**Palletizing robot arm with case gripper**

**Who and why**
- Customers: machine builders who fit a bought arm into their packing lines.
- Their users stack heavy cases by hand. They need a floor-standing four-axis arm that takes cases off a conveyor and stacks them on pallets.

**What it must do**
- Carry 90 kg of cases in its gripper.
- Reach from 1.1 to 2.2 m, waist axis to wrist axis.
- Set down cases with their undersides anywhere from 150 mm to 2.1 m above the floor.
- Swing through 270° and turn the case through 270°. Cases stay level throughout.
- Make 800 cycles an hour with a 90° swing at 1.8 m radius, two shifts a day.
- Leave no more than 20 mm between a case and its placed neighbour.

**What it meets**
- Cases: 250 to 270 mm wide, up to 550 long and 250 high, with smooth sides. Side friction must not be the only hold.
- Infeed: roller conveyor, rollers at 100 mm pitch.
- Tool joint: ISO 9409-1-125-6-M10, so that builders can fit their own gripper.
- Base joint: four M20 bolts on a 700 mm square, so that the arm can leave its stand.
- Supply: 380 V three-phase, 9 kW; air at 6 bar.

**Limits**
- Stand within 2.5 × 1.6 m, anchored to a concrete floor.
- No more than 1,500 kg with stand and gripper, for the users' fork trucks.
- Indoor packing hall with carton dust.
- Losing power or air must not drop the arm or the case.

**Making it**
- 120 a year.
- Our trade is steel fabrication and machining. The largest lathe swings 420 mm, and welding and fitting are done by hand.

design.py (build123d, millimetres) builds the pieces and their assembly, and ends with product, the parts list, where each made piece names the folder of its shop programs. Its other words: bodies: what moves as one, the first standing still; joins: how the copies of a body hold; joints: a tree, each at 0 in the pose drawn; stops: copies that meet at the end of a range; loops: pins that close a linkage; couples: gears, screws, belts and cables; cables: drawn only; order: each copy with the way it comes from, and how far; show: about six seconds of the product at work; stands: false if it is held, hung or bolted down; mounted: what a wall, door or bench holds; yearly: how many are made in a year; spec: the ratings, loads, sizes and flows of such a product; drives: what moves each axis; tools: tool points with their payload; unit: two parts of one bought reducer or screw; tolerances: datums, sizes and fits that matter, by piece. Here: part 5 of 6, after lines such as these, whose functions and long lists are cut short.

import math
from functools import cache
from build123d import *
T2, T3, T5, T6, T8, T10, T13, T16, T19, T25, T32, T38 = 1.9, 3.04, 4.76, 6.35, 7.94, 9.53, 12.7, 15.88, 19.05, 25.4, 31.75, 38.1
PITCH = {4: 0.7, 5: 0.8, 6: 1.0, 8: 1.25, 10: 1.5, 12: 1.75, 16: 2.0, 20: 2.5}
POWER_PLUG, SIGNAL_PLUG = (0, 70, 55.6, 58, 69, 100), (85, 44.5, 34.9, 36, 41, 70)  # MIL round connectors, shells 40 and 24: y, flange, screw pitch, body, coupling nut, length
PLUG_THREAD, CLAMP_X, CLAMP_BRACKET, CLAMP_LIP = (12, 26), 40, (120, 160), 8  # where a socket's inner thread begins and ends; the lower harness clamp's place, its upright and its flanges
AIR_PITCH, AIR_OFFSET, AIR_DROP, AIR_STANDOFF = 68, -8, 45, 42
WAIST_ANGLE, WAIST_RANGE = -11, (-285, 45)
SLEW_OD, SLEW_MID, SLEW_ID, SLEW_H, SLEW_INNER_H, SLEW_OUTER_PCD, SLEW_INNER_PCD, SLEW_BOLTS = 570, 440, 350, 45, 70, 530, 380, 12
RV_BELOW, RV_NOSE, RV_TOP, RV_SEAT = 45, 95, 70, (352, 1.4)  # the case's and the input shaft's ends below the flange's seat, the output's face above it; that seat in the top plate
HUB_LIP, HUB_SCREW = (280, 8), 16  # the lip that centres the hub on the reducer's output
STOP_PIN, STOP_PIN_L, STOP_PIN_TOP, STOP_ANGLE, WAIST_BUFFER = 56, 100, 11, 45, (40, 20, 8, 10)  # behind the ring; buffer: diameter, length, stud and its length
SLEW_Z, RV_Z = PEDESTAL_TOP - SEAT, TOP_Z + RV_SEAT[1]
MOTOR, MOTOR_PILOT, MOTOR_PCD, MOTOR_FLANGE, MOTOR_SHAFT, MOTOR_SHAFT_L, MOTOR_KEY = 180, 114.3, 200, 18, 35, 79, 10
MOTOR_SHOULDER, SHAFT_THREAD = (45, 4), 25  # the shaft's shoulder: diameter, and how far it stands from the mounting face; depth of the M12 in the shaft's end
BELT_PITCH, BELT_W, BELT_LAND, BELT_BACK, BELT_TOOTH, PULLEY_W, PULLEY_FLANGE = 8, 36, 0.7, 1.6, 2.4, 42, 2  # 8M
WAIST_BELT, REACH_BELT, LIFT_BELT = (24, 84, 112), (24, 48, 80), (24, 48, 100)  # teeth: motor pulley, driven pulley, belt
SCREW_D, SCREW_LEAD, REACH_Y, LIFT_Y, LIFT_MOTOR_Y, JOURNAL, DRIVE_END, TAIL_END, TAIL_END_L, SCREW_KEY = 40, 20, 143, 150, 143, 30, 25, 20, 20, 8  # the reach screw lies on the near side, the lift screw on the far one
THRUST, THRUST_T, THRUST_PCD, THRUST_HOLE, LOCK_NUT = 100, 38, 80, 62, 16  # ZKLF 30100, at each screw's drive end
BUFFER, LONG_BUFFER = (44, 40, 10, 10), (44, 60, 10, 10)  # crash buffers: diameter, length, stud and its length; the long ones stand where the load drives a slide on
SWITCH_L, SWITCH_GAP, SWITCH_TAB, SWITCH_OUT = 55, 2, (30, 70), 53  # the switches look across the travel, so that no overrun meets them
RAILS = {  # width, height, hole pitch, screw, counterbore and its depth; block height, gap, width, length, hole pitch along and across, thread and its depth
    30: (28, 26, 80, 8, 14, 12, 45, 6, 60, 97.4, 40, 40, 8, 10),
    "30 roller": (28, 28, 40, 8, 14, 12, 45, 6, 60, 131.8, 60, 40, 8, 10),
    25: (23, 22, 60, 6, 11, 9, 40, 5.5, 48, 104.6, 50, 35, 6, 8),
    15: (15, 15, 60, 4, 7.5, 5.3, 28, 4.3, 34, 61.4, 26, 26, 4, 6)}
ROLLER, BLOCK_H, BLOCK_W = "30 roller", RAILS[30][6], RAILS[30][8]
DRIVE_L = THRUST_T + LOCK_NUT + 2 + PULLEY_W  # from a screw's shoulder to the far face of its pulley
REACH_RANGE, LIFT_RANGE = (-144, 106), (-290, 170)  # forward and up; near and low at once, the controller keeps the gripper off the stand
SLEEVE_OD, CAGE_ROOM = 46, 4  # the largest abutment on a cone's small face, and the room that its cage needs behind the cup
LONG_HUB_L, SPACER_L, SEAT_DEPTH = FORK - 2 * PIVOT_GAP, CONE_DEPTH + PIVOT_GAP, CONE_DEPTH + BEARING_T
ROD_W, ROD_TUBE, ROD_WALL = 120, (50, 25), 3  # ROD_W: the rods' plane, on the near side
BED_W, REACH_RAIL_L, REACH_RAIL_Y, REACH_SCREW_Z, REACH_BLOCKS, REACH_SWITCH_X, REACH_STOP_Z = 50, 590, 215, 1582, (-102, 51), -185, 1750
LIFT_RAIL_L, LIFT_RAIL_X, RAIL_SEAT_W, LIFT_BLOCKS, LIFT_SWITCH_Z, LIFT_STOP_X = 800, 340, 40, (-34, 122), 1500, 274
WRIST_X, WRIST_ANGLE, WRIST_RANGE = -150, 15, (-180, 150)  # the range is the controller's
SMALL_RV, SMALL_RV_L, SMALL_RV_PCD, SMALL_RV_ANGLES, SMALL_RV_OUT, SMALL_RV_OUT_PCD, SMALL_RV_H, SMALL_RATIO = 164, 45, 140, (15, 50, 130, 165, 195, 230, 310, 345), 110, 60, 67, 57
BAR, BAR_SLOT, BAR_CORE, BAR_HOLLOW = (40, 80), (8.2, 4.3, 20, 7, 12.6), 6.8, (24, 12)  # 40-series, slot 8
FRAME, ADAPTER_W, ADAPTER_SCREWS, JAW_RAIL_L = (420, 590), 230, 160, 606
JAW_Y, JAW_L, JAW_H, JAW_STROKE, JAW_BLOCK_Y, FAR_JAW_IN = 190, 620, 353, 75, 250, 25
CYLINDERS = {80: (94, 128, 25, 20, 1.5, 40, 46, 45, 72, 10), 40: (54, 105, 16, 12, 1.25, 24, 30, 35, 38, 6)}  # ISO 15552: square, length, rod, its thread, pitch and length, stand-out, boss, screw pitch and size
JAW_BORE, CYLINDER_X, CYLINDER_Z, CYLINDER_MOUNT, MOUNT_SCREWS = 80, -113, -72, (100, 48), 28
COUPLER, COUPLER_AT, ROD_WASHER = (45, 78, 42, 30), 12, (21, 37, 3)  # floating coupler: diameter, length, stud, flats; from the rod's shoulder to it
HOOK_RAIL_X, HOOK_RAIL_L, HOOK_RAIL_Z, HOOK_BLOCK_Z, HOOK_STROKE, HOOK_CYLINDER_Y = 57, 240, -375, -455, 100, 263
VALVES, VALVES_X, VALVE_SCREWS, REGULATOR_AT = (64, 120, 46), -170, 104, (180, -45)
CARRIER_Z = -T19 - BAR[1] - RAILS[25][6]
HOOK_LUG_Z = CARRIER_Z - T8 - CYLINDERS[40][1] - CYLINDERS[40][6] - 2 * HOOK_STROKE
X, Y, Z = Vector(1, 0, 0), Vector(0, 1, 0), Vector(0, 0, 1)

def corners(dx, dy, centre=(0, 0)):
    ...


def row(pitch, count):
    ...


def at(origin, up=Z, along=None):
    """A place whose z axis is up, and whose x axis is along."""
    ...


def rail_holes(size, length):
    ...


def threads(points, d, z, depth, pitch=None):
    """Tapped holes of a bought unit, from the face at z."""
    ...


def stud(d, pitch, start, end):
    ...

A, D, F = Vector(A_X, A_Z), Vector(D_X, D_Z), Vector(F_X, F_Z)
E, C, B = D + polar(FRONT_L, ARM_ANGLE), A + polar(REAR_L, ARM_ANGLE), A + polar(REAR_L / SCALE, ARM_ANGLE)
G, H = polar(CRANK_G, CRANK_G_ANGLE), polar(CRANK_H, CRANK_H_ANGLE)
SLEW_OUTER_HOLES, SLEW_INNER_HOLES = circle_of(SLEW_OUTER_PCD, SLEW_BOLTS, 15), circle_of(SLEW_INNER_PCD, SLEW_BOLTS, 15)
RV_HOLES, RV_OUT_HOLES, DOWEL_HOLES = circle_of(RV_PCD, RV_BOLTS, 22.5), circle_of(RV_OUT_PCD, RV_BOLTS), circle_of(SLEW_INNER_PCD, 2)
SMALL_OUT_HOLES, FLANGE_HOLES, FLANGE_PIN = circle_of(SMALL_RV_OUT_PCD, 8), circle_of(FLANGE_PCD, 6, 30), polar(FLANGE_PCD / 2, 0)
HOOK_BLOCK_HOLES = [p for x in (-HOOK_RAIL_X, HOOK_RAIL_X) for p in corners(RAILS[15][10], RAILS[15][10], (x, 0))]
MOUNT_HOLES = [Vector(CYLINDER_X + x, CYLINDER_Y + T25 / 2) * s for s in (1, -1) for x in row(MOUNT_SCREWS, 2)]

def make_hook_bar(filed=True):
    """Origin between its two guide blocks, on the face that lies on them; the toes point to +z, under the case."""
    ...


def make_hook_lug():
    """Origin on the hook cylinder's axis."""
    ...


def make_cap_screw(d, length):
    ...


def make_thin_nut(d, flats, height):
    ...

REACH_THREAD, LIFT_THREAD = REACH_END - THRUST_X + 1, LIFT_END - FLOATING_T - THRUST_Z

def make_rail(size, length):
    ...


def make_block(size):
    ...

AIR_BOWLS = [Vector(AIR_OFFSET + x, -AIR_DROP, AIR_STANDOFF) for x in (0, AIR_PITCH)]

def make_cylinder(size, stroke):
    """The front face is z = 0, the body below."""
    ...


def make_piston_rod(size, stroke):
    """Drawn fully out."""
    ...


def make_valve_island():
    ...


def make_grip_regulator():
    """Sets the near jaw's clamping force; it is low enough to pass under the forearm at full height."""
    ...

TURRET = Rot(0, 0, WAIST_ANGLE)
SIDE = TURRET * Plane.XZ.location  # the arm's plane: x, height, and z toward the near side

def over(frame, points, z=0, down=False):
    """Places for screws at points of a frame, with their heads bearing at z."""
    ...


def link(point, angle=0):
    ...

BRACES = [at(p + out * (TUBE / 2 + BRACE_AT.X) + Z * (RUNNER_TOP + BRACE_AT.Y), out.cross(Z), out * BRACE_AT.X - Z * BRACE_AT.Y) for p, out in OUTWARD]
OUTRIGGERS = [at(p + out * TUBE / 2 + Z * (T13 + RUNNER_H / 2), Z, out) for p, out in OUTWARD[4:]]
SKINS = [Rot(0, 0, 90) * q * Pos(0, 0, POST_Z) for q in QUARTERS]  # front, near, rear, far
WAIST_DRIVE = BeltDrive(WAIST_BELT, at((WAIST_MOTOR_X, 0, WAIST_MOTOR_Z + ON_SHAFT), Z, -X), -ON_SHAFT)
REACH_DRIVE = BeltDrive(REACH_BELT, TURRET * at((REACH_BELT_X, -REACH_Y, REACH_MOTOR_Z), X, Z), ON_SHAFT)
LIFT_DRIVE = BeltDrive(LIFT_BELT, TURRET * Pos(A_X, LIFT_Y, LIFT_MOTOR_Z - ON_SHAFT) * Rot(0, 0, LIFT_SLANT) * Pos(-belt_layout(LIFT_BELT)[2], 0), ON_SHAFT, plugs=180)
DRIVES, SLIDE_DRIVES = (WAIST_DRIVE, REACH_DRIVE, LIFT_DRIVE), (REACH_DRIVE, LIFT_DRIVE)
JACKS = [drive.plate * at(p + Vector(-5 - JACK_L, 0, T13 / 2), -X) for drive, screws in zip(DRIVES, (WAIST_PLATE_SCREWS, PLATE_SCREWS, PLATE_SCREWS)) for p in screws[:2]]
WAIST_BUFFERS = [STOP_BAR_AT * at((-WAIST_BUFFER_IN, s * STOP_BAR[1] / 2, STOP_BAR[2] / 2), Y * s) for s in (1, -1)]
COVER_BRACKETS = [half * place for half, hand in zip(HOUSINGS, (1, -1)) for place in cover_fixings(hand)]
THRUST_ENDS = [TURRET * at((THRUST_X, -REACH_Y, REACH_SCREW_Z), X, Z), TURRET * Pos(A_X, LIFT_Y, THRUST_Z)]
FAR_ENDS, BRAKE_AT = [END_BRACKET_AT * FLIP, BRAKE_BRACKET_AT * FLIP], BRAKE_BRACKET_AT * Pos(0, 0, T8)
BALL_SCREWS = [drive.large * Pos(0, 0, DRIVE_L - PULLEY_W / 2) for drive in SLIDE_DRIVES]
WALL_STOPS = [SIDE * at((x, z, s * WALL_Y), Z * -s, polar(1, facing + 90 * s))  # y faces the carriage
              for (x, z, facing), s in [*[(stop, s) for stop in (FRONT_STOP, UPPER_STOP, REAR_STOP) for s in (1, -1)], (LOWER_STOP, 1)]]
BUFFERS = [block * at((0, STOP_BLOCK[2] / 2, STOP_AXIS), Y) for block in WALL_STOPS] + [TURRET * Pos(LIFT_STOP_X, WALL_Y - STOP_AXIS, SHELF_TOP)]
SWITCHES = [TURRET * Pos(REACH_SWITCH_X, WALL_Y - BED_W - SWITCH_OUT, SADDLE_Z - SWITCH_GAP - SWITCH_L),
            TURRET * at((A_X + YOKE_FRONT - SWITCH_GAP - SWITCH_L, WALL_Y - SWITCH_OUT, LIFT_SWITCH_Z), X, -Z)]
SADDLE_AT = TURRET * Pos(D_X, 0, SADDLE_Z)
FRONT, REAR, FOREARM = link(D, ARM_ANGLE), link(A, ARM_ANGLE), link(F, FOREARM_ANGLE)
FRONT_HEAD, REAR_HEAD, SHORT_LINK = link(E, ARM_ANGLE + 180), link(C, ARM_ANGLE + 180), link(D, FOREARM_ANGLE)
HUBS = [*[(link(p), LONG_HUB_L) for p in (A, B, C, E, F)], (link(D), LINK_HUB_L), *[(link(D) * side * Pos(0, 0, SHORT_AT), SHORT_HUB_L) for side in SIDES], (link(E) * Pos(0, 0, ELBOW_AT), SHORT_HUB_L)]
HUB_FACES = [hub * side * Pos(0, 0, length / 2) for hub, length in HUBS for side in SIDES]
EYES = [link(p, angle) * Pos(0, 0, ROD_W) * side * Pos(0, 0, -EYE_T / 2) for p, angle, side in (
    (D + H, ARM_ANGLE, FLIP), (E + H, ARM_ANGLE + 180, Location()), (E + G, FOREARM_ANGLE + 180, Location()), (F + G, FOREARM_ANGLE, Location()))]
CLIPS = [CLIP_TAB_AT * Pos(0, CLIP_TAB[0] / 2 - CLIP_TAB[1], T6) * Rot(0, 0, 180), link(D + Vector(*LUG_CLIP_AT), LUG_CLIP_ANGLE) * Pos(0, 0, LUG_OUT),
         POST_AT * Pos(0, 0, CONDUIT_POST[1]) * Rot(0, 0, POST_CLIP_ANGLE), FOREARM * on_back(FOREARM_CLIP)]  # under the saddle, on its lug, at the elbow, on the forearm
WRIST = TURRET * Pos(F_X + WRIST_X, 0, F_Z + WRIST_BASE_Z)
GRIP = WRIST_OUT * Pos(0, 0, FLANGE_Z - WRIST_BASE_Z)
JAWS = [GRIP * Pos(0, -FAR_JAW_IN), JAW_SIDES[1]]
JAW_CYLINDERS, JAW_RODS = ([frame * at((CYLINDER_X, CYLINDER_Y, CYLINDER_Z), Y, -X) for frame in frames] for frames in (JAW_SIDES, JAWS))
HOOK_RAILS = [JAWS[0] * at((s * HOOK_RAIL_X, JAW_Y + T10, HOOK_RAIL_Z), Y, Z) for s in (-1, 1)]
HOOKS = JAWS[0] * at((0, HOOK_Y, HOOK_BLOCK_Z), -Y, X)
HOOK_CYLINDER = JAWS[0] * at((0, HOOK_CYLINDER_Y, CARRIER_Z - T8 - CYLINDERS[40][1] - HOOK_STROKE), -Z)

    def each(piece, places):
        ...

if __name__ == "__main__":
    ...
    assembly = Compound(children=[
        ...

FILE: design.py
        *each(make_cap_screw(10, 40), [s for cylinder in JAW_CYLINDERS for s in over(cylinder, corners(CYLINDERS[JAW_BORE][8], CYLINDERS[JAW_BORE][8]), T25)]),  # Cylinder screw
        *each(make_cap_screw(10, 40), over(GRIP, MOUNT_HOLES)),  # Mount screw
        GRIP * Pos(VALVES_X, 0) * make_valve_island(),  # Valve island-1
        *each(make_cap_screw(5, 30), over(GRIP, [(VALVES_X, y) for y in row(VALVE_SCREWS, 2)], 20)),  # Valve screw
        GRIP * Pos(*REGULATOR_AT) * make_grip_regulator(),  # Grip regulator-1
        *each(make_rail(15, HOOK_RAIL_L), HOOK_RAILS),  # Hook rail
        *each(make_cap_screw(4, 16), [s for rail in HOOK_RAILS for s in over(rail, [(x, 0) for x in rail_holes(15, HOOK_RAIL_L)], RAILS[15][1] - RAILS[15][5])]),  # Hook rail screw
        *each(make_block(15), [rail * Pos(HOOK_BLOCK_Z - HOOK_RAIL_Z, 0) for rail in HOOK_RAILS]),  # Hook block
        HOOKS * make_hook_bar(),  # Hook bar-1
        JAWS[0] * Pos(0, HOOK_CYLINDER_Y, HOOK_LUG_Z - T10) * make_hook_lug(),  # Hook lug-1

        *each(make_cap_screw(4, 10), over(HOOKS, HOOK_BLOCK_HOLES, -T5, down=True)),  # Hook bar screw
        HOOK_CYLINDER * make_cylinder(40, HOOK_STROKE),  # Hook cylinder-1
        HOOK_CYLINDER * make_piston_rod(40, HOOK_STROKE),  # Hook piston rod-1
        JAWS[0] * at((0, HOOK_CYLINDER_Y, HOOK_LUG_Z - T10), -Z) * make_thin_nut(12, 18, 6),  # Hook rod nut-1
        *each(make_cap_screw(6, 20), over(JAWS[0], corners(CYLINDERS[40][8], CYLINDERS[40][8], (0, HOOK_CYLINDER_Y)), CARRIER_Z)),  # Hook cylinder screw
    ])


# ======== the product
def n(name, first=1, last=None, step=1):
    """Copies of a piece by number: one, or first to last."""
    return [f"{name}-{k}" for k in range(first, (last or first) + 1, step)]


def one(*names):
    return [f"{name}-1" for name in names]


def xyz(v):
    return [round(c, 4) for c in v]


def spot(frame, *point):
    return xyz((frame * Pos(*point)).position)


def way(frame, direction=Z):
    return [round(c, 7) for c in (frame * Pos(direction)).position - frame.position]


def made(names, material, finish):
    return {name: {"folder": name.lower().replace(" ", "_"), "material": material, "finish": finish} for name in names}


def bought(name, finish, grams, tapped=None, material="steel"):
    return {"bought": name, "material": material, "finish": finish, "grams": grams} | ({"threads": tapped} if tapped else {})


def block_entry(name, size, grams):
    height, _, _, _, along, across, thread, deep = RAILS[size][6:]
    return bought(name, "ground steel", grams, threads(corners(along, across), thread, height, -deep))


def plug_thread(sizes, male):
    return [{"male": male, "d": sizes[3], "pitch": 1.5, "from": [0, 0, -PLUG_THREAD[0]], "to": [0, 0, -PLUG_THREAD[1]]}]


def cylinder_entries(prefix, size, stroke, sensor, grams):
    _, length, _, thread, fine, thread_l, out, _, pitch, screw = CYLINDERS[size]
    name = f"ISO 15552 air cylinder {size} x {stroke}, magnetic piston with {sensor}, {round(0.6 * math.pi * size ** 2 / 4)} N at 6 bar"
    ends = threads(corners(pitch, pitch), screw, 0, -16) + threads(corners(pitch, pitch), screw, -length - stroke, 16)
    return {f"{prefix} cylinder": bought(name, "aluminium", grams[0], ends, "aluminium"),
            f"{prefix} piston rod": bought(name, "chrome", grams[1], stud(thread, fine, (0, 0, out + stroke), (0, 0, out + stroke + thread_l)))}


BLACK, YELLOW, ARM_YELLOW, ORANGE, GREY_GREEN, DARK = "#1d2120 paint", "#e9b90c paint", "#dca31a paint", "#d2602c paint", "#8d927e paint", "#3a3632 paint"
S235, S355, ALUMINIUM = "mild steel S235", "structural steel S355", "aluminium 6061-T6"
MAIN_MOTOR = "AC servo motor 180 flange, 380 V, 2.9 kW, 18.6 N m rated, 45 N m peak, 3000 rpm at most (rated at 1500), with thermal protector, 24 V brake 43 N m and multi-turn absolute encoder"
SLIDE_MOTOR = "AC servo motor 180 flange, 380 V, 5.5 kW, 35 N m rated, 87 N m peak, 3000 rpm at most (rated at 1500), with thermal protector, 24 V brake 43 N m and multi-turn absolute encoder"
SMALL_SERVO = "AC servo motor 80 flange, 750 W, 2.39 N m rated, 7.2 N m peak, 3000 rpm, with thermal protector, 24 V brake 2.5 N m and multi-turn absolute encoder"
WAIST_REDUCER = "hollow cycloidal reducer, size 200C, ratio 34.86, 1960 N m rated, 4900 N m peak, sealed"
WRIST_REDUCER = "cycloidal reducer, 164 across, ratio 57, 167 N m rated, 412 N m peak, with sealed output bearings for 882 N m"
SLEWING = "crossed roller slewing bearing 350 x 570 x 70, sealed, with grease nipple"
TAPER = "taper roller bearing 32008, 40 x 68 x 19"
SPHERICAL = "spherical plain bearing GE 25 UK-2RS, 25 x 42 x 20, maintenance-free, 51 kN dynamic, 127 kN static"
FF20 = "ball screw support unit FF 20, floating ball bearing"
ZKLF = "double-row axial angular-contact ball bearing ZKLF 30100-2RS, 30 x 100 x 38, 59 kN dynamic, 108 kN static"
SCREW_BRAKE = "spring-applied holding brake 24 V, 30 W, 60 N m, 120 across, bore 19 with keyway"
REACH_SCREW, LIFT_SCREW = (f"ball screw and two-start nut 40 x 20, thread {round(length)} long, 85 kN" for length in (REACH_THREAD, LIFT_THREAD))
REACH_GUIDE, LIFT_GUIDE = f"profile rail 30 with two long roller blocks, {REACH_RAIL_L} long, 48.1 kN a block, 105 kN static", f"profile rail 30 with two blocks, {LIFT_RAIL_L} long, 38.7 kN a block"
JAW_GUIDE, HOOK_GUIDE = f"profile rail 25 with two long blocks, {JAW_RAIL_L} long, 32.7 kN a block", f"profile rail 15 with one block, {HOOK_RAIL_L} long, 11.4 kN"
LOCK_THREAD = stud(JOURNAL, 1.5, (0, 0, -THRUST_T), (0, 0, PULLEY_W - DRIVE_L))
ORIGIN = [Vector(0, 0)]
SHAFT_END = threads(ORIGIN, 12, MOTOR_SHAFT_L, -SHAFT_THREAD)
SCREWS = {
    "ISO4762 M4x10": ["Hook bar screw", "Connector screw"], "ISO4762 M4x12": ["Junction box screw"], "ISO4762 M4x16": ["Hook rail screw"],
    "ISO4762 M5x20": ["Elbow cover screw"], "ISO4762 M5x30": ["Valve screw"],
    "ISO4762 M6x12": ["Clip screw", "Box bracket screw"], "ISO4762 M6x14": ["Carrier screw"], "ISO4762 M6x18": ["Floating support screw"],
    "ISO4762 M6x20": ["Socket bracket screw", "Wrist motor screw", "Hook cylinder screw"], "ISO4762 M6x25": ["Jaw rail screw", "Cable bar screw"],
    "ISO4762 M6x40": ["Brake screw with thread lock"], "ISO4762 M6x80": ["Conduit post screw"],
    "ISO4762 M8x20": ["Earth stud"], "ISO4762 M8x25": ["Flange screw", "End bracket screw with thread lock"], "ISO4762 M8x30": ["Adapter screw"], "ISO4762 M8x50": ["Wrist reducer screw"],
    "ISO4762 M8x25 12.9": ["Lift rail screw", "Block screw", "Brake bracket screw with thread lock"], "ISO4762 M8x30 12.9": ["Reach rail screw", "Saddle screw", "Ball nut screw"], "ISO4762 M8x50 10.9": ["Thrust bearing screw"],
    "ISO4762 M10x25": ["Motor plate screw"], "ISO4762 M10x30": ["Cheek screw", "Lift post screw", "Waist post screw"], "ISO4762 M10x40": ["Gripper screw", "Cylinder screw", "Mount screw"], "ISO4762 M10x50": ["Stop bar screw"],
    "ISO4762 M12x30": ["Motor screw"], "ISO4762 M12x45": ["Waist reducer screw"], "ISO4762 M12x55": ["Slewing bearing screw"], "ISO4762 M12x90": ["Deck screw"], "ISO4762 M16x45 12.9": ["Hub screw"],
    "ISO7380 M6x12": ["Skin screw", "Floor cover screw", "Air unit screw", "Housing screw"], "ISO7380 M8x16": ["Jaw screw with thread lock"], "ISO7380 M8x60": ["Frame screw"],
    "ISO10642 M12x30": ["Pin screw with thread lock", "Pulley screw with thread lock"], "ISO10642 M12x45": ["Rod screw with thread lock"], "ISO4026 M6x25": ["Jack screw"],
    "ISO4017 M10x35 10.9": ["Stop block screw"], "ISO4017 M20x50": ["Foot bolt"], "ISO7089 M20": ["Foot washer", "Coupler washer"], "ISO10511 M20x1.5": ["Coupler lock nut"],
    "ISO4035 M20x1.5": ["Jaw rod nut", "Coupling nut"], "ISO4035 M12x1.25": ["Hook rod nut"], "ISO2338 12x30": ["Deck dowel"], "ISO2338 10x30": ["Flange dowel"], "ISO2338 8x28": ["Cheek dowel"]}

PIECES = {
    **made(["Runner", "Cross rail", "Outrigger", "Outrigger cap", "Leg", "Top rail", "Brace", "Floor plate", "Leg pad", "Stand seat"], S235, BLACK),
    **made(["Foot plate", "Top plate", "Post", "Skin tab", "Waist motor post"], S235, YELLOW),
    **made(["Stop seat"], S355, YELLOW), **made(["Stop pin"], S355, DARK), **made(["Stop bar", "Centre tube"], S355, "blackened steel"),
    **made(["Hub shim", "Block shim"], "steel DC01", "ground steel"),
    **made(["Skin", "Entry skin", "Floor cover"], "steel DC01", YELLOW),
    **made(["Socket bracket", "Clamp bracket", "Box bracket", "Waist motor plate", "Motor plate", "End bracket", "Brake bracket"], S235, "zinc steel"),
    **made(["Conduit post"], "free-cutting steel 11SMnPb30", "zinc steel"),
    **made(["Waist hub", "Stop block", "Pin cap", "Rod cap", "Pulley cap", "Pivot spacer", "Long sleeve", "Link sleeve", "Short sleeve", "Rod sleeve", "Tool flange", "Centring ring"], "steel C45", "blackened steel"),
    **made(["Pivot pin", "Elbow pin", "Saddle pin"], "alloy steel 42CrMo4", "blackened steel"),
    **made(["Near turret wall", "Far turret wall", "Bulkhead", "Shelf"], S355, DARK), **made(["Deck", "Rear plate", "Rail bed", "Shelf rib", "Switch tab", "Cover bracket", "Lift motor post"], S235, DARK),
    **{name: entry | {"inside": "#3a3028 plastic"} for name, entry in made(["Near housing", "Far housing"], "ABS", ORANGE).items()},
    **made(["Saddle", "Crank lug", "Saddle lug", "Nut housing", "Saddle striker", "Clip tab", "Yoke plate", "Near yoke side", "Far yoke side", "Yoke web", "Striker", "Nut shoe", "Shoe rib",
            "Long hub", "Link hub", "Short hub", "Elbow hub", "Cheek boss",
            "Front arm box", "Front box end", "Front packer", "Front foot cheek", "Front head cheek", "Rear arm box", "Rear box end", "Rear packer", "Rear foot cheek", "Rear head cheek",
            "Link plate", "Forearm side", "Forearm back", "Forearm belly", "Elbow plate", "Elbow cover", "Lower rod", "Upper rod", "Rod eye", "Wrist cheek", "Crank boss", "Wrist base"], S355, ARM_YELLOW),
    **made(["Front diaphragm", "Rear diaphragm"], S355, "steel"),
    **made(["Long bar", "Cross bar"], "aluminium 6063-T6", "aluminium"),
    **made(["Adapter plate", "Cylinder mount", "Cable bar"], ALUMINIUM, "#38363a paint"),
    **made(["Jaw", "Hook jaw"], ALUMINIUM, "#7d7d6c paint"),
    **made(["Jaw carrier", "Hook jaw carrier", "Gusset"], S235, GREY_GREEN),
    **made(["Grip strip"], "rubber NR", "#3c3836 rubber"),
    **made(["Hook bar", "Hook lug"], S355, "#625a4e paint"),
    **{name: {"bought": size} for size, names in SCREWS.items() for name in names},
    "Waist motor": bought(MAIN_MOTOR, "black paint", 14500), "Waist rotor": bought(MAIN_MOTOR, "bright steel", 5000, SHAFT_END),
    "Reach motor": bought(SLIDE_MOTOR, "black paint", 21500), "Reach rotor": bought(SLIDE_MOTOR, "bright steel", 8000, SHAFT_END),
    "Lift motor": bought(SLIDE_MOTOR, "black paint", 21500), "Lift rotor": bought(SLIDE_MOTOR, "bright steel", 8000, SHAFT_END),
    "Wrist motor": bought(SMALL_SERVO, "dark grey paint", 2500), "Wrist rotor": bought(SMALL_SERVO, "bright steel", 800),
    "Waist reducer case": bought(WAIST_REDUCER, "dark grey paint", 20000),
    "Waist reducer output": bought(WAIST_REDUCER, "ground steel", 32000, threads(RV_OUT_HOLES, HUB_SCREW, RV_TOP, -26)),
    "Waist reducer input": bought(WAIST_REDUCER, "ground steel", 4000),
    "Wrist reducer case": bought(WRIST_REDUCER, ARM_YELLOW, 2800),
    "Wrist reducer output": bought(WRIST_REDUCER, "blackened steel", 2400, threads(SMALL_OUT_HOLES, 8, -SMALL_RV_H, 16)),
    "Wrist reducer input": bought(WRIST_REDUCER, "ground steel", 400),
    "Slewing bearing outer ring": bought(SLEWING, "chrome", 34000),
    "Slewing bearing inner ring": bought(SLEWING, "blackened steel", 29000, threads(SLEW_INNER_HOLES, 12, SLEW_INNER_H, -30)),
    "Waist reducer pulley": bought("timing pulley 8M, 84 teeth, 36 mm belt, bore 110, keyway", "blackened steel", 8500),
    "Screw pulley": bought("timing pulley 8M, 48 teeth, 36 mm belt, bore 25, keyway", "blackened steel", 3500),
    "Motor pulley": bought("timing pulley 8M, 24 teeth, 36 mm belt, hub 50 x 33, bore 35 F7, keyway", "blackened steel", 800),
    "Lift screw pulley": bought("timing pulley 8M, 48 teeth, 36 mm belt, bore 25, keyway, one flange", "blackened steel", 3500),
    "Lift motor pulley": bought("timing pulley 8M, 24 teeth, 36 mm belt, hub 50 x 33, bore 35 F7, keyway, one flange", "blackened steel", 800),
    **{f"{axis} belt": bought(f"timing belt 8M, polyurethane on carbon cords (Poly Chain GT type), 36 wide, {teeth[2] * BELT_PITCH} long, {teeth[2]} teeth", "black rubber", round(1.35 * teeth[2]), material="polyurethane rubber") | {"flexible": True}
       for axis, teeth in (("Waist", WAIST_BELT), ("Reach", REACH_BELT), ("Lift", LIFT_BELT))},
    "Reach ball screw": bought(REACH_SCREW, "bright steel", 4300, LOCK_THREAD), "Reach ball nut": bought(REACH_SCREW, "grey steel", 1600),
    "Lift ball screw": bought(LIFT_SCREW, "bright steel", 7400, LOCK_THREAD), "Lift ball nut": bought(LIFT_SCREW, "grey steel", 1600),
    "Thrust bearing": bought(ZKLF, "ground steel", 1300, material="bearing steel 100Cr6"), "Thrust bearing race": bought(ZKLF, "ground steel", 330, material="bearing steel 100Cr6"),
    "Screw brake": bought(SCREW_BRAKE, "zinc steel", 2900), "Screw brake hub": bought(SCREW_BRAKE, "blackened steel", 400),
    "Brake key": bought("parallel key DIN6885 A 6 x 6 x 28, steel C45", "bright steel", 8),
    "Stop dowel": bought("hardened dowel pin DIN 6325, 20 m6 x 40", "ground steel", 98), "Hub dowel": bought("hardened diamond locating pin 20 x 40, head g6, shank m6", "ground steel", 80),
    "Floating support": bought(FF20, "blackened steel", 330), "Floating support race": bought(FF20, "ground steel", 60),
    "Lock nut": bought("precision lock nut M30 x 1.5", "blackened steel", 110, threads(ORIGIN, JOURNAL, 0, LOCK_NUT, 1.5)),
    "Reach rail": bought(REACH_GUIDE, "ground steel", 2600), "Reach block": block_entry(REACH_GUIDE, ROLLER, 1160),
    "Lift rail": bought(LIFT_GUIDE, "ground steel", 3570), "Lift block": block_entry(LIFT_GUIDE, 30, 880),
    "Jaw rail": bought(JAW_GUIDE, "blackened steel", 1920), "Jaw block": block_entry(JAW_GUIDE, 25, 690),
    "Hook rail": bought(HOOK_GUIDE, "ground steel", 350), "Hook block": block_entry(HOOK_GUIDE, 15, 180),
    **{name: bought(f"crash buffer 44 x {sizes[1]}, pre-folded aluminium tube with a polyurethane cap, steel stud M10, {joules} J at 40 kN over {sizes[1] // 2} mm, replaced after a crash", "aluminium", grams,
                    stud(10, PITCH[10], (0, 0, 0), (0, 0, -sizes[3])), "aluminium") for name, sizes, joules, grams in (("Buffer", BUFFER, 720, 90), ("Long buffer", LONG_BUFFER, 1100, 105))},
    "Waist buffer": bought("polyurethane stop buffer 40 x 20, 95 Shore A, on a steel stud M8", "black rubber", 50, stud(8, PITCH[8], (0, 0, 0), (0, 0, -WAIST_BUFFER[3])), "polyurethane"),
    "Home switch": bought("inductive proximity switch M12 x 1, 24 V, PNP, 4 mm range", "nickel", 30, stud(12, 1, (0, 0, 0), (0, 0, SWITCH_L)), "brass"),
    "Switch nut": bought("thin nut M12 x 1 for a proximity switch", "nickel", 4, threads(ORIGIN, 12, 0, 4, 1), "brass"),
    "Pivot bearing cup": bought(TAPER, "ground steel", 89, material="bearing steel 100Cr6"), "Pivot bearing cone": bought(TAPER, "ground steel", 181, material="bearing steel 100Cr6"),
    "Pivot seal": bought("rotary shaft seal 50 x 68 x 8, type A, NBR", "black rubber", 20, material="rubber NBR"),
    "Rod bearing outer ring": bought(SPHERICAL, "ground steel", 62, material="bearing steel 100Cr6"), "Rod bearing inner ring": bought(SPHERICAL, "chrome", 58, material="bearing steel 100Cr6"),
    "Circlip": bought("internal circlip DIN 472, 42 x 1.75", "blackened steel", 6, material="spring steel") | {"flexible": True},
    "Bundle clip": bought("P-clip 22 mm, rubber-lined steel, M6", "dark grey plastic", 20), "Conduit clip": bought("P-clip 35 mm, rubber-lined steel, M6", "dark grey plastic", 30),
    "Conduit guide": bought("conduit guide 38, for M6", "dark grey plastic", 10, material="PA6"),
    "Harness clamp": bought("split cable entry grommet with strain relief for a 90 hole, nine lines", "black rubber", 110, material="rubber"),
    "Lower harness clamp": bought("split cable entry grommet with strain relief for a 90 hole in 6 mm plate, nine lines", "black rubber", 130, material="rubber"),
    "Toothed washer": bought("serrated lock washer DIN 6798 A, 8.4 x 15 x 0.8", "zinc steel", 1, material="spring steel"),  # bites through the paint; drawn plain
    "Housing washer": bought("large washer 6.4 x 24 x 1.6", "zinc steel", 5),
    "Grommet": bought("split membrane grommet for a 76 hole in 2 mm sheet", "black rubber", 20, material="rubber"),
    "Power connector": bought("round connector MIL-DTL-5015 40-10, keyed feed-through socket and plug, 500 V, 4 contacts 80 A, 9 contacts 46 A, 16 contacts 13 A", "grey paint", 680, plug_thread(POWER_PLUG, True), "aluminium"),
    "Power harness plug": bought("round plug MIL-DTL-5015 40-10, keyed, with cable clamp backshell, 500 V", "grey paint", 420, plug_thread(POWER_PLUG, False), "aluminium"),
    "Signal connector": bought("round connector shell 24, keyed feed-through socket and plug, 61 contacts 7.5 A", "grey paint", 190, plug_thread(SIGNAL_PLUG, True), "aluminium"),
    "Signal harness plug": bought("round plug shell 24, keyed, with cable clamp backshell, 61 contacts 7.5 A", "grey paint", 110, plug_thread(SIGNAL_PLUG, False), "aluminium"),
    "Air coupling": bought("push-in bulkhead union for 12 mm tube, M20 x 1.5, 10 bar", "nickel", 60, stud(20, 1.5, (0, 0, 0), (0, 0, -24)), "brass"),
    "Junction box": bought("junction box IP65 with terminals, air bulkhead and a gland for 34 conduit", "#55565a plastic", 380, material="PC"),
    "Air unit": bought("filter-regulator and lubricator G3/8 on a bracket, 10 bar", "#303430 paint", 750, material="aluminium",
                       tapped=[{"male": False, "d": 36, "pitch": 1.5, "from": xyz(p - Y * 22), "to": xyz(p - Y * 13)} for p in AIR_BOWLS] + threads(AIR_BOWLS[:1], 10, AIR_STANDOFF + 27, -10, 1)),
    "Air bowl": bought("air unit bowl with metal guard", "#8f9a92 paint", 110, stud(36, 1.5, (0, 0, 0), (0, 0, 8)), "aluminium"),
    "Air gauge": bought("pressure gauge 40, back entry, 10 bar", "white plastic", 60, stud(10, 1, (0, 0, 0), (0, 0, -8)), "brass"),
    "Valve island": bought("valve island with two 5/3 closed-centre valves for the jaws and a 5/2 for the hooks, double solenoids 24 V, 1.5 W each, exhaust throttles and a check valve in its supply", "#4a4c52 plastic", 620, material="aluminium"),
    "Grip regulator": bought("miniature pressure regulator G1/8 with return check valve and locking knob, 0.5 to 8 bar, stud M8", "#d9d6cf plastic", 140, stud(8, PITCH[8], (0, 0, 0), (0, 0, -12)), "aluminium"),
    **cylinder_entries("Jaw", JAW_BORE, JAW_STROKE, "a position sensor in its slot", (2400, 1050)), **cylinder_entries("Hook", 40, HOOK_STROKE, "two reed switches", (850, 330)),
    "Rod coupler": bought("self-aligning rod coupler M20 x 1.5, 4 degrees and 2 mm of float, 10 kN", "zinc steel", 720,
                          threads(ORIGIN, 20, 0, CYLINDERS[JAW_BORE][5], 1.5) + stud(20, 1.5, (0, 0, COUPLER[1]), (0, 0, COUPLER[1] + COUPLER[2]))),
    "Adapter slot nut": bought("T-slot nut, slot 8, M8", "zinc steel", 10, threads(ORIGIN, 8, -BAR_SLOT[1], -6.3)),
    **{name: bought("T-slot nut, slot 8, M6", "zinc steel", 11, threads(ORIGIN, 6, -BAR_SLOT[1], -6.3)) for name in ("Rail slot nut", "Cable bar slot nut")},
    "Bar cap": bought("end cap with a ribbed plug for a 40 x 80 profile", "black plastic", 12, material="PA6-GF30")}


def hub_parts(*hubs):
    """What is pressed into hubs 1 to 9."""
    return [copy for k in hubs for name in ("Pivot bearing cup", "Pivot seal") for copy in n(name, 2 * k - 1, 2 * k)]


def sleeve_in(hub):
    return (n("Long sleeve", 1, 5) + one("Link sleeve") + n("Short sleeve", 1, 3))[hub - 1]


def pin_parts(pin, cap, *hubs):
    """A pin with its cap and screw, and what it clamps in those hubs."""
    return [pin, *n("Pin cap", cap), *n("Pin screw with thread lock", cap), *map(sleeve_in, hubs), *[copy for k in hubs for name in ("Pivot bearing cone", "Pivot spacer") for copy in n(name, 2 * k - 1, 2 * k)]]


def eye_parts(*eyes):
    return [f"{name}-{k}" for k in eyes for name in ("Rod eye", "Rod bearing outer ring", "Circlip")]


def crank_parts(*eyes):
    return [f"{name}-{k}" for k in eyes for name in ("Rod sleeve", "Rod bearing inner ring", "Rod cap", "Rod screw with thread lock")]


def rotor_parts(k, rotor, pulley):
    return [*one(rotor), pulley, *n("Pulley cap", k), *n("Pulley screw with thread lock", k)]


def screw_parts(k, *own):
    return [*one(*own), *[f"{name}-{k}" for name in ("Floating support race", "Thrust bearing race", "Lock nut")]]


def jaw_parts(k, plate):
    return [*one(plate, f"{plate} carrier"), *[f"{name}-{k}" for name in ("Jaw piston rod", "Jaw rod nut", "Rod coupler", "Coupler lock nut")],
            *[copy for name in ("Gusset", "Jaw block", "Coupler washer") for copy in n(name, 2 * k - 1, 2 * k)],
            *n("Carrier screw", 8 * k - 7, 8 * k), *n("Jaw screw with thread lock", 8 * k - 7, 8 * k), *n("Grip strip", 4 * k - 3, 4 * k)]


LINK_HUBS = ["Long hub-2", "Link hub-1"]
BODIES = {
    "base": [],
    "waist rotor": rotor_parts(1, "Waist rotor", "Motor pulley-1"),
    "waist input": one("Waist reducer input", "Waist reducer pulley"),
    "turret": [*one("Deck", "Waist hub", "Hub shim", "Centre tube", "Waist reducer output", "Slewing bearing inner ring", "Stop pin", "Near turret wall", "Far turret wall", "Bulkhead", "Rear plate", "Shelf", "Shelf rib", "Near housing", "Far housing",
                    "Reach motor", "Lift motor", "Reach belt", "Lift belt", "Harness clamp", "Hub dowel", "End bracket", "Brake bracket", "Screw brake"),
               *[copy for name, count in (("Hub screw", 8), ("Deck dowel", 2), ("Deck screw", 12), ("Rail bed", 2), ("Cover bracket", 8), ("Housing washer", 8), ("Housing screw", 8), ("Reach rail", 2), ("Lift rail", 2),
                                          ("Reach rail screw", 30), ("Lift rail screw", 20), ("Thrust bearing", 2), ("Thrust bearing screw", 16), ("Brake screw with thread lock", 3),
                                          ("End bracket screw with thread lock", 2), ("Brake bracket screw with thread lock", 2), ("Floating support", 2),
                                          ("Floating support screw", 8), ("Switch tab", 2), ("Home switch", 2), ("Switch nut", 2), ("Motor plate", 2), ("Motor plate screw", 4), ("Lift motor post", 4), ("Lift post screw", 4),
                                          ("Stop block", 7), ("Stop dowel", 7), ("Stop block screw", 14), ("Long buffer", 4), ("Buffer", 4)) for copy in n(name, 1, count)],
               *n("Motor screw", 5, 12), *n("Jack screw", 3, 6)],
    "reach rotor": rotor_parts(2, "Reach rotor", "Motor pulley-2"),
    "reach screw": screw_parts(1, "Reach ball screw", "Screw pulley"),
    "lift rotor": rotor_parts(3, "Lift rotor", "Lift motor pulley-1"),
    "lift screw": screw_parts(2, "Lift ball screw", "Lift screw pulley", "Screw brake hub", "Brake key"),
    "reach carriage": [*one("Saddle", "Crank lug", "Saddle lug", "Nut housing", "Reach ball nut", "Clip tab", "Bundle clip", "Conduit clip"), *n("Saddle striker", 1, 2), *n("Reach block", 1, 4), *n("Saddle screw", 1, 16),
                       *n("Ball nut screw", 1, 6), *n("Clip screw", 1, 2), *pin_parts("Saddle pin-1", 6, 6, 7, 8), *crank_parts(1)],
    "lift carriage": [*one("Yoke plate", "Nut shoe", "Shoe rib", "Long hub", "Lift ball nut", "Near yoke side", "Far yoke side", "Block shim"), *n("Yoke web", 1, 2), *n("Striker", 1, 4), *n("Lift block", 1, 4),
                      *n("Block screw", 1, 16), *n("Ball nut screw", 7, 12), *hub_parts(1)],
    "front arm": ["Front arm box-1", *n("Front diaphragm", 1, 2), *n("Front box end", 1, 2), *n("Front packer", 1, 4), *n("Front foot cheek", 1, 2), *n("Front head cheek", 1, 2), *n("Short hub", 1, 2),
                  "Cheek boss-9", *hub_parts(7, 8), *pin_parts("Elbow pin-1", 5, 4, 9)],
    "rear arm": ["Rear arm box-1", *n("Rear diaphragm", 1, 2), *n("Rear box end", 1, 2), *n("Rear packer", 1, 4), *n("Rear foot cheek", 1, 2), *n("Rear head cheek", 1, 2), *n("Cheek boss", 1, 6),
                 *pin_parts("Pivot pin-1", 1, 1), *pin_parts("Pivot pin-2", 2, 2), *pin_parts("Pivot pin-3", 3, 3)],
    "short link": [*n("Link plate", 1, 2), *LINK_HUBS, *hub_parts(2, 6)],
    "forearm": [*one("Forearm back", "Forearm belly"), *n("Forearm side", 1, 2), *n("Long hub", 3, 5), *hub_parts(3, 4, 5), "Conduit guide-1", "Clip screw-3"],
    "elbow plate": [*one("Elbow plate", "Elbow hub", "Elbow cover", "Conduit post", "Conduit post screw"), "Conduit clip-2", *n("Elbow cover screw", 1, 6), *hub_parts(9), *crank_parts(2, 3)],
    "lower rod": ["Lower rod-1", *eye_parts(1, 2)],
    "upper rod": ["Upper rod-1", *eye_parts(3, 4)],
    "wrist": [*one("Wrist base", "Wrist reducer case", "Wrist motor", "Box bracket", "Junction box"), *n("Wrist cheek", 1, 2), *n("Crank boss", 1, 2), *n("Cheek boss", 7, 8), *n("Cheek screw", 1, 8), *n("Cheek dowel", 1, 4),
              *n("Wrist reducer screw", 1, 8), *n("Wrist motor screw", 1, 4), *n("Box bracket screw", 1, 2), *n("Junction box screw", 1, 4), *pin_parts("Pivot pin-4", 4, 5), *crank_parts(4)],
    "wrist rotor": one("Wrist rotor", "Wrist reducer input"),
    "gripper": [*one("Tool flange", "Wrist reducer output", "Centring ring", "Flange dowel", "Adapter plate", "Valve island", "Grip regulator", "Cable bar"), *n("Cable bar slot nut", 1, 4), *n("Cable bar screw", 1, 4),
                *[copy for name, count in (("Flange screw", 8), ("Gripper screw", 6), ("Long bar", 2), ("Cross bar", 2), ("Frame screw", 8), ("Bar cap", 4), ("Adapter slot nut", 4), ("Adapter screw", 4), ("Jaw rail", 2),
                                           ("Rail slot nut", 20), ("Jaw rail screw", 20), ("Jaw cylinder", 2), ("Cylinder mount", 2), ("Cylinder screw", 8), ("Mount screw", 4), ("Valve screw", 2)) for copy in n(name, 1, count)]],
    "far jaw": [*jaw_parts(1, "Hook jaw"), *n("Hook rail", 1, 2), *n("Hook rail screw", 1, 8), "Hook cylinder-1", *n("Hook cylinder screw", 1, 4)],
    "near jaw": jaw_parts(2, "Jaw"),
    "hooks": [*one("Hook bar", "Hook lug", "Hook piston rod", "Hook rod nut"), *n("Hook block", 1, 2), *n("Hook bar screw", 1, 8)]}


def joined(how, firsts, seconds):
    """Each of the firsts to each of the seconds."""
    return [[a, b, how] for a in firsts for b in seconds]


def paired(how, firsts, seconds):
    return [[a, b, how] for a, b in zip(firsts, seconds, strict=True)]


def arm_welds(arm):
    """The packers are welded all round, and the toes of those welds are ground smooth."""
    box, packers = one(f"{arm} arm box"), n(f"{arm} packer", 1, 4)
    return joined("weld", box, n(f"{arm} diaphragm", 1, 2) + n(f"{arm} box end", 1, 2) + packers) + paired("weld", packers, n(f"{arm} foot cheek", 1, 2) + n(f"{arm} head cheek", 1, 2))


RUNNERS, WALLS, YOKE_SIDES = n("Runner", 1, 2), one("Near turret wall", "Far turret wall"), one("Near yoke side", "Far yoke side")
HUB_COPIES = n("Long hub", 1, 5) + one("Link hub") + n("Short hub", 1, 2) + one("Elbow hub")
# All welds are MIG fillets. The maker stress relieves the pedestal, turret frame, carriages and arms, and then faces and line-bores each in one set-up on a boring mill.
JOINS = [
    *joined("weld", RUNNERS, n("Cross rail", 1, 2)),
    *[join for name in ("Outrigger", "Leg", "Brace", "Floor plate", "Leg pad") for join in paired("weld", RUNNERS * 2, n(name, 1, 4))],
    *paired("weld", n("Outrigger", 1, 4) * 3, n("Brace", 5, 8) + n("Floor plate", 5, 8) + n("Outrigger cap", 1, 4)),
    *paired("weld", n("Leg", 1, 4) * 2, n("Brace", 1, 8)),
    *paired("weld", n("Top rail", 1, 4) * 2, [f"Leg-{k}" for k in (1, 2, 1, 3, 3, 4, 2, 4)]),
    *joined("weld", one("Stand seat"), n("Top rail", 1, 4)),
    *joined("weld", one("Foot plate"), n("Post", 1, 4) + n("Skin tab", 1, 4)),
    *joined("weld", one("Top plate"), n("Post", 1, 4) + n("Skin tab", 5, 8) + n("Waist motor post", 1, 4) + one("Stop seat")),
    *joined("weld", WALLS, one("Deck", "Bulkhead", "Rear plate")),
    *joined("weld", one("Deck"), one("Bulkhead", "Rear plate", "Shelf rib", "Stop pin") + n("Lift motor post", 1, 4)),
    *joined("weld", one("Shelf"), ["Shelf rib-1", "Rear plate-1", "Far turret wall-1"]),
    *paired("weld", WALLS, n("Rail bed", 1, 2)), *paired("weld", ["Rail bed-2", "Far turret wall-1"], n("Switch tab", 1, 2)),
    *joined("weld", one("Bulkhead"), n("Rail bed", 1, 2)),  # the groove at the near bed is welded full and ground flush; the toes at both beds are ground smooth
    *joined("weld", WALLS[:1], n("Cover bracket", 1, 4)), *joined("weld", WALLS[1:], n("Cover bracket", 5, 8)),
    *joined("weld", one("Saddle"), one("Crank lug", "Saddle lug", "Clip tab", "Nut housing") + n("Saddle striker", 1, 2)), *paired("weld", one("Crank lug", "Saddle lug"), n("Saddle striker", 1, 2)),
    *joined("weld", one("Yoke plate"), YOKE_SIDES + n("Yoke web", 1, 2) + one("Nut shoe", "Shoe rib")), *joined("weld", one("Nut shoe"), one("Far yoke side", "Shoe rib")),
    *joined("weld", one("Long hub"), n("Yoke web", 1, 2)), *paired("weld", YOKE_SIDES * 2, n("Striker", 1, 4)),
    *arm_welds("Front"), *arm_welds("Rear"),
    *paired("weld", n("Short hub", 1, 2), n("Front foot cheek", 1, 2)),
    *paired("weld", n("Cheek boss", 1, 9), n("Rear foot cheek", 1, 2) * 2 + n("Rear head cheek", 1, 2) + n("Wrist cheek", 1, 2) + ["Front head cheek-2"]),
    *joined("weld", n("Link plate", 1, 2), LINK_HUBS),
    *joined("weld", n("Forearm side", 1, 2), one("Forearm back", "Forearm belly") + n("Long hub", 3, 5)),
    ["Elbow plate-1", "Elbow hub-1", "weld"],
    *paired("weld", ["Lower rod-1"] * 2 + ["Upper rod-1"] * 2, n("Rod eye", 1, 4)),  # butt welds, ground flush
    *paired("weld", n("Wrist cheek", 1, 2), n("Crank boss", 1, 2)),
    *paired("weld", one("Hook jaw carrier", "Jaw carrier") * 2, [f"Gusset-{k}" for k in (1, 3, 2, 4)]),
    ["Hook bar-1", "Hook lug-1", "weld"],
    *joined("glue", one("Hook jaw"), n("Grip strip", 1, 4)), *joined("glue", one("Jaw"), n("Grip strip", 5, 8)),
    *[join for name in ("Pivot bearing cup", "Pivot seal") for first in (1, 2) for join in paired("press", HUB_COPIES, n(name, first, 18, 2))],
    *paired("press", n("Rod eye", 1, 4), n("Rod bearing outer ring", 1, 4)),
    *paired("press", one("Waist reducer input", "Reach ball screw", "Lift ball screw"),  # keyed, and shrunk on warm so that no force goes through a bearing
            one("Waist reducer pulley", "Screw pulley", "Lift screw pulley")),
    *paired("press", one("Reach ball screw", "Lift ball screw"), n("Floating support race", 1, 2)),
    *joined("press", one("Waist hub"), n("Deck dowel", 1, 2) + one("Centre tube", "Hub dowel")), *paired("press", n("Stop block", 1, 7), n("Stop dowel", 1, 7)),
    *joined("press", ["Wrist base-1", "Wrist cheek-1"], n("Cheek dowel", 1, 2)), *joined("press", ["Wrist base-1", "Wrist cheek-2"], n("Cheek dowel", 3, 4)),
    ["Deck-1", "Harness clamp-1", "press"], ["Clamp bracket-1", "Lower harness clamp-1", "press"], ["Tool flange-1", "Flange dowel-1", "press"], ["Adapter plate-1", "Centring ring-1", "press"],
    *paired("press", n("Long bar", 1, 2) * 2, n("Bar cap", 1, 4))]


def hinge(name, on, moves, frame, travel=None):
    return {"name": name, "type": "hinge", "on": on, "moves": moves, "at": spot(frame, 0, 0, 0), "axis": way(frame)} | ({"range": list(travel)} if travel else {})


def slide(name, on, moves, frame, direction, travel):
    return {"name": name, "type": "slide", "on": on, "moves": moves, "at": spot(frame, 0, 0, 0), "axis": way(frame, direction), "range": list(travel)}


def loop(first, second, frame):
    return {"between": [first, second], "at": spot(frame, 0, 0, 0), "axis": way(frame)}


FAR_JAW_RANGE = (-FAR_JAW_IN, JAW_STROKE - FAR_JAW_IN)
EYE_MIDDLES = [link(p) * Pos(0, 0, ROD_W) for p in (D + H, E + H, E + G, F + G)]
JOINTS = [
    hinge("waist", "base", "turret", Pos(0, 0, SLEW_Z + SLEW_H / 2), WAIST_RANGE),
    hinge("waist input", "base", "waist input", WAIST_DRIVE.large),
    hinge("waist rotor", "base", "waist rotor", WAIST_DRIVE.small),
    slide("reach", "turret", "reach carriage", SADDLE_AT, -X, REACH_RANGE),
    hinge("reach screw", "turret", "reach screw", THRUST_ENDS[0] * Pos(0, 0, -THRUST_T / 2)),
    hinge("reach rotor", "turret", "reach rotor", REACH_DRIVE.small),
    slide("lift", "turret", "lift carriage", link(A), Y, LIFT_RANGE),
    hinge("lift screw", "turret", "lift screw", THRUST_ENDS[1] * Pos(0, 0, -THRUST_T / 2)),
    hinge("lift rotor", "turret", "lift rotor", LIFT_DRIVE.small),
    hinge("front arm pivot", "reach carriage", "front arm", link(D)),
    hinge("rear arm pivot", "lift carriage", "rear arm", link(A)),
    hinge("short link pivot", "reach carriage", "short link", link(D)),
    hinge("elbow", "front arm", "forearm", link(E)),
    hinge("elbow plate pivot", "front arm", "elbow plate", HUBS[8][0]),
    hinge("lower rod pivot", "reach carriage", "lower rod", EYE_MIDDLES[0]),
    hinge("upper rod pivot", "elbow plate", "upper rod", EYE_MIDDLES[2]),
    hinge("wrist pivot", "forearm", "wrist", link(F)),
    hinge("wrist turn", "wrist", "gripper", WRIST * Pos(0, 0, -SMALL_RV_L / 2), WRIST_RANGE),
    hinge("wrist rotor", "wrist", "wrist rotor", WRIST),
    slide("far jaw", "gripper", "far jaw", JAW_CYLINDERS[0], -Z, FAR_JAW_RANGE),
    slide("near jaw", "gripper", "near jaw", JAW_CYLINDERS[1], -Z, (0, JAW_STROKE)),
    slide("hooks", "far jaw", "hooks", HOOK_CYLINDER, -Z, (0, HOOK_STROKE))]


def put(copies, frame=Location(), direction=Z, travel=300):
    """A step of the assembly: the copies come from that direction of the frame."""
    return {"put": copies, "from": way(frame, direction), "travel": travel}


def put_by(copies, frame, *moves):
    return {"put": copies, "path": [way(frame, move) for move in moves]}


def one_by_one(copies, places, direction=Z, travel=120):
    return [put([copy], place, direction, travel) for copy, place in zip(copies, places, strict=True)]


def group(name, first, *steps):
    return {"group": name, "steps": [{"put": first}, *steps]}


def hub_steps(*hubs):
    """Bearing, seal and spacer are drawn into each end of those hubs, greased for life; the sleeve goes in before the second bearing."""
    def end(k):
        return [put_by(copies, HUB_FACES[k - 1], Z * (SEAT_DEPTH + CAGE_ROOM), -X * 100) for copies in (n("Pivot bearing cup", k) + n("Pivot bearing cone", k), n("Pivot seal", k), n("Pivot spacer", k))]

    return [step for hub in hubs for step in (*end(2 * hub - 1), put([sleeve_in(hub)], HUB_FACES[2 * hub - 1], Z, 120), *end(2 * hub))]


def pin_steps(pin, cap):
    return [put([pin], SIDE, Z, 520), put(n("Pin cap", cap), SIDE, -Z, 60), put(n("Pin screw with thread lock", cap), SIDE, -Z, 60)]


def arm_steps(arm, frame):
    return [put(n(f"{arm} diaphragm", 1), frame, -X), put(n(f"{arm} diaphragm", 2), frame, X),
            put(n(f"{arm} box end", 1), frame, -X), put(n(f"{arm} box end", 2), frame, X),
            put(n(f"{arm} packer", 1, 3, 2), frame, Z), put(n(f"{arm} packer", 2, 4, 2), frame, -Z),
            put(one(f"{arm} foot cheek", f"{arm} head cheek"), frame, Z), put([f"{arm} foot cheek-2", f"{arm} head cheek-2"], frame, -Z)]

def rod_steps(rod, first, *way_in, **words):
    eyes = (first, first + 1)
    steps = [put(n("Rod eye", k), EYES[k - 1], -X, 100) for k in eyes]
    for k in eyes:
        steps += [put(n("Rod bearing outer ring", k) + n("Rod bearing inner ring", k), EYES[k - 1], Z, 60), put(n("Circlip", k), EYES[k - 1], Z, 40), put(n("Rod sleeve", k), EYES[k - 1], -Z, 60)]
    return [group(rod.lower(), one(rod), *steps), put([f"@{rod.lower()}"], *way_in) | words, *[put(n(name, k), EYES[k - 1], Z, 50) for k in eyes for name in ("Rod cap", "Rod screw with thread lock")]]


def motor_group(axis, plate, pulley, drive):
    """The pulley slides onto its key; the cap's screw is tightened to 40 N m against the motor's brake."""
    k = DRIVES.index(drive) + 1
    return group(f"{axis.lower()} motor", [plate], put(one(f"{axis} motor", f"{axis} rotor"), drive.motor, -Z, 150), put(n("Motor screw", 4 * k - 3, 4 * k), drive.motor, -Z, 250),
                 *one_by_one([pulley, *n("Pulley cap", k), *n("Pulley screw with thread lock", k)], [drive.motor] * 3, Z, 80))


def support_steps(k):
    return [put(n("Floating support", k) + n("Floating support race", k), FAR_ENDS[k - 1], Z, 60), put(n("Floating support screw", 4 * k - 3, 4 * k), FAR_ENDS[k - 1], Z, 60)]


def thrust_steps(k):
    return [put(n("Thrust bearing", k) + n("Thrust bearing race", k), THRUST_ENDS[k - 1], -Z, 200), put(n("Thrust bearing screw", 8 * k - 7, 8 * k), THRUST_ENDS[k - 1], -Z, 200)]


def stop_steps(*blocks):
    """Those of the stop blocks, each with its dowel and buffer, onto their walls."""
    buffers = n("Long buffer", 1, 4) + n("Buffer", 1, 3)
    return [step for k in blocks for step in (group(f"stop {k}", n("Stop block", k), put(n("Stop dowel", k), WALL_STOPS[k - 1], -Z, 40), put([buffers[k - 1]], BUFFERS[k - 1], Z, 40)),
                                              put_by([f"@stop {k}"], TURRET, Y * (20 if k % 2 else -20), Z * 900), put(n("Stop block screw", 2 * k - 1, 2 * k), WALL_STOPS[k - 1], -Z, 60))]


def belt_steps(axis, k):
    return [{"put": one(f"{axis} belt"), "in_place": "wound"}, put(n("Jack screw", 2 * k - 1, 2 * k), JACKS[2 * k - 1], Z, 30)]


def jaw_steps(k, *steps):
    jaw, plate = JAWS[k - 1], ("Hook jaw", "Jaw")[k - 1]
    return [group(f"jaw {k}", one(f"{plate} carrier"), put(n("Gusset", 2 * k - 1, 2 * k), jaw, Y - Z, 100), put(one(plate), jaw, -Y, 100), put(n("Jaw screw with thread lock", 8 * k - 7, 8 * k), jaw, Y, 110),
                  put(n("Grip strip", 4 * k - 3, 4 * k), jaw, -Y, 50), *steps),
            put_by([f"@jaw {k}"], jaw, Y * 40, -Z * 200), put(n("Carrier screw", 8 * k - 7, 8 * k), jaw, -Z, 120),
            put_by(n("Coupler washer", 2 * k), jaw, Y * 35, Z * 200), put_by(n("Coupler lock nut", k), jaw, Y * 27, Z * 200)]


WORLD = Location()
# The waist and reach belts are slipped over their pulleys with the motor slid in, here "wound"; a new waist belt first passes over the harness's pulled plugs and its split lower clamp.
# The lift pulleys have one flange each, on opposite sides, and slide into their belt. With the saddle run forward and the motor raised by 40, that belt tilts down round the screw's pulley and leaves through the deck.
ORDER = [
    {"put": RUNNERS}, put(n("Cross rail", 1, 2)), put(n("Outrigger", 1, 4)), *one_by_one(n("Outrigger cap", 1, 4), OUTRIGGERS, X),
    put(n("Floor plate", 1, 8) + n("Leg pad", 1, 4), WORLD, -Z, 50), put(n("Leg", 1, 4)), put(n("Top rail", 1, 2)), put(n("Top rail", 3, 4)),
    *one_by_one(n("Brace", 1, 8), BRACES, Y, 300), put(one("Stand seat")),
    group("pedestal", one("Foot plate"), put(n("Post", 1, 4) + n("Skin tab", 1, 4)), put(one("Top plate")), *one_by_one(n("Skin tab", 5, 8), SKINS, Y), put(one("Stop seat")), put(n("Waist motor post", 1, 4), WORLD, -Z, 100),
          put(one("Waist reducer case", "Waist reducer output", "Waist reducer input"), WORLD, -Z, 760), put(n("Waist reducer screw", 1, 8), WORLD, -Z, 120), put(one("Waist reducer pulley"), WORLD, -Z, 120)),
    put(["@pedestal"]), put(n("Foot washer", 1, 4), travel=80), put(n("Foot bolt", 1, 4), travel=80),
    motor_group("Waist", "Waist motor plate-1", "Motor pulley-1", WAIST_DRIVE), put_by(["@waist motor"], WORLD, -Z * 20, X * 400), put(n("Waist post screw", 1, 4), WORLD, -Z, 200), *belt_steps("Waist", 1),
    put(one("Clamp bracket", "Toothed washer"), travel=100), put(one("Lower harness clamp"), WORLD, X, 60), put(one("Socket bracket", "Earth stud"), travel=100), put(n("Socket bracket screw", 1, 2), travel=160),
    put(one("Power connector", "Signal connector", "Air coupling"), WORLD, -X, 200), put(n("Connector screw", 1, 8), WORLD, -X, 200), put(one("Coupling nut"), WORLD, X, 40),
    put(one("Power harness plug", "Signal harness plug"), WORLD, X, 40),
    put(one("Slewing bearing outer ring", "Slewing bearing inner ring")),
    put(one("Hub shim")), put(one("Waist hub")), put(one("Centre tube")), put(one("Hub dowel"), travel=120), put(n("Hub screw", 1, 8), travel=120), put(n("Deck dowel", 1, 2), travel=60),
    put(n("Slewing bearing screw", 1, 12), travel=120),  # once the hub has centred the bearing on the reducer
    put(one("Stop bar"), travel=100), put(one("Stop bar screw"), travel=100), *one_by_one(n("Waist buffer", 1, 2), WAIST_BUFFERS, Z, 60),
    group("turret frame", one("Deck"), put(n("Lift motor post", 1, 4)), put(one("Bulkhead"), TURRET, -X), put(one("Rear plate"), TURRET, X), put(one("Shelf rib")), put(one("Shelf")), put(WALLS[:1], TURRET, -Y), put(WALLS[1:], TURRET, Y),
          put(n("Rail bed", 1, 2)), put(n("Switch tab", 1, 2), TURRET, -Y, 60), *one_by_one(n("Cover bracket", 1, 8), COVER_BRACKETS, -X - Y * 0.05, 80), put(one("Stop pin"), WORLD, -Z, 120),
          *thrust_steps(1), *thrust_steps(2)),
    put(["@turret frame"]), put(n("Deck screw", 1, 12), travel=150), put(one("Harness clamp"), travel=150),
    put_by(one("Lift belt"), LIFT_DRIVE.belt, -X * 132, Z * 100, -Y * 60, Z * 500),
    motor_group("Lift", "Motor plate-2", "Lift motor pulley-1", LIFT_DRIVE), put_by(["@lift motor"], TURRET, Z * 40, -Y * 60, Z * 500) | {"aside": {"Lift belt-1": [0, 0, -12]}},  # the belt still lies low on the deck
    put_by(n("Lift post screw", 1, 4), TURRET, Z * 125, -Y * 45, Z * 600),
    put(n("Reach rail", 1, 2)), put(n("Reach rail screw", 1, 30), travel=80), put(n("Reach block", 1, 4), TURRET, -X, 450),
    put(n("Lift rail", 1, 2), travel=820), put(n("Lift rail screw", 1, 10), TURRET, Y, 80), put(n("Lift rail screw", 11, 20), TURRET, -Y, 80), put(n("Lift block", 1, 4), travel=500),
    put(n("Buffer", 4), travel=80), *stop_steps(7), *one_by_one(n("Home switch", 1, 2), SWITCHES, Z, 60), *one_by_one(n("Switch nut", 1, 2), SWITCHES, Z, 60),
    motor_group("Reach", "Motor plate-1", "Motor pulley-2", REACH_DRIVE), put(["@reach motor"], TURRET, -X, 350), put(n("Motor plate screw", 1, 4), TURRET, -X, 100),
    group("reach carriage", one("Saddle"), put(one("Crank lug", "Saddle lug")), put(n("Saddle striker", 1, 2)), put(one("Nut housing", "Clip tab"), WORLD, -Z),
          *one_by_one(one("Bundle clip", "Clip screw"), CLIPS[:1] * 2, Z, 60),
          put(one("Reach ball screw", "Reach ball nut"), TURRET, X, 450), put(n("Ball nut screw", 1, 6), TURRET, X, 80)),
    put_by(["@reach carriage"], TURRET, X * 125, Z * 700), put(n("Saddle screw", 1, 16), travel=100), *one_by_one(["Conduit clip-1", "Clip screw-2"], CLIPS[1:2] * 2, Z, 50),
    put(n("Lock nut", 1), TURRET, -X, 100), put(n("Screw pulley", 1), TURRET, -X, 100), *belt_steps("Reach", 2),
    put_by(one("End bracket"), TURRET, X * 72, Z * 700), put(n("End bracket screw with thread lock", 1, 2), TURRET, -Y, 50), *support_steps(1), *stop_steps(1, 2, 5, 6),
    group("lift carriage", one("Yoke plate"), put(n("Yoke web", 1, 2), TURRET, -X), put(one("Long hub"), SIDE, Z, 400), put(one("Nut shoe")), put(one("Shoe rib"), WORLD, -Z), put(YOKE_SIDES[:1], SIDE, Z), put(YOKE_SIDES[1:], SIDE, -Z),
          put(n("Striker", 1, 3, 2), SIDE, Z), put(n("Striker", 2, 4, 2), SIDE, -Z), *hub_steps(1)),
    put(["@lift carriage"], travel=520), put(n("Block screw", 9, 16), TURRET, -Y, 50), put(one("Block shim"), travel=520), put(n("Block screw", 1, 8), TURRET, Y, 50), *stop_steps(3, 4),
    group("short link", LINK_HUBS, put(n("Link plate", 1), SIDE, Z), put(n("Link plate", 2), SIDE, -Z), *hub_steps(2, 6)),
    group("front arm", one("Front arm box"), *arm_steps("Front", FRONT), put(n("Short hub", 1), SIDE, Z), put(["Short hub-2", "Cheek boss-9"], SIDE, -Z), *hub_steps(7, 8)),
    put(["@front arm"], FRONT, X, 400), put(["@short link"], SHORT_LINK, X, 200), *pin_steps("Saddle pin-1", 6),
    group("rear arm", one("Rear arm box"), *arm_steps("Rear", REAR), put(n("Cheek boss", 1, 5, 2), SIDE, Z), put(n("Cheek boss", 2, 6, 2), SIDE, -Z)),
    put(["@rear arm"], REAR, X, 700), *pin_steps("Pivot pin-1", 1), *pin_steps("Pivot pin-2", 2),
    put(one("Lift ball screw", "Lift ball nut"), travel=900), put(n("Ball nut screw", 7, 12), travel=80),
    put(n("Lock nut", 2), WORLD, -Z, 130), put_by(one("Lift screw pulley"), TURRET, -Z * 80, X * 250), put(n("Jack screw", 5, 6), JACKS[5], Z, 30),
    group("brake bracket", one("Brake bracket"), *support_steps(2)), put(["@brake bracket"], travel=100), put(n("Brake bracket screw with thread lock", 1, 2), TURRET, Y, 50),
    put(one("Brake key"), BALL_SCREWS[1], X, 20), put(one("Screw brake", "Screw brake hub"), travel=80), put(n("Brake screw with thread lock", 1, 3), travel=60),
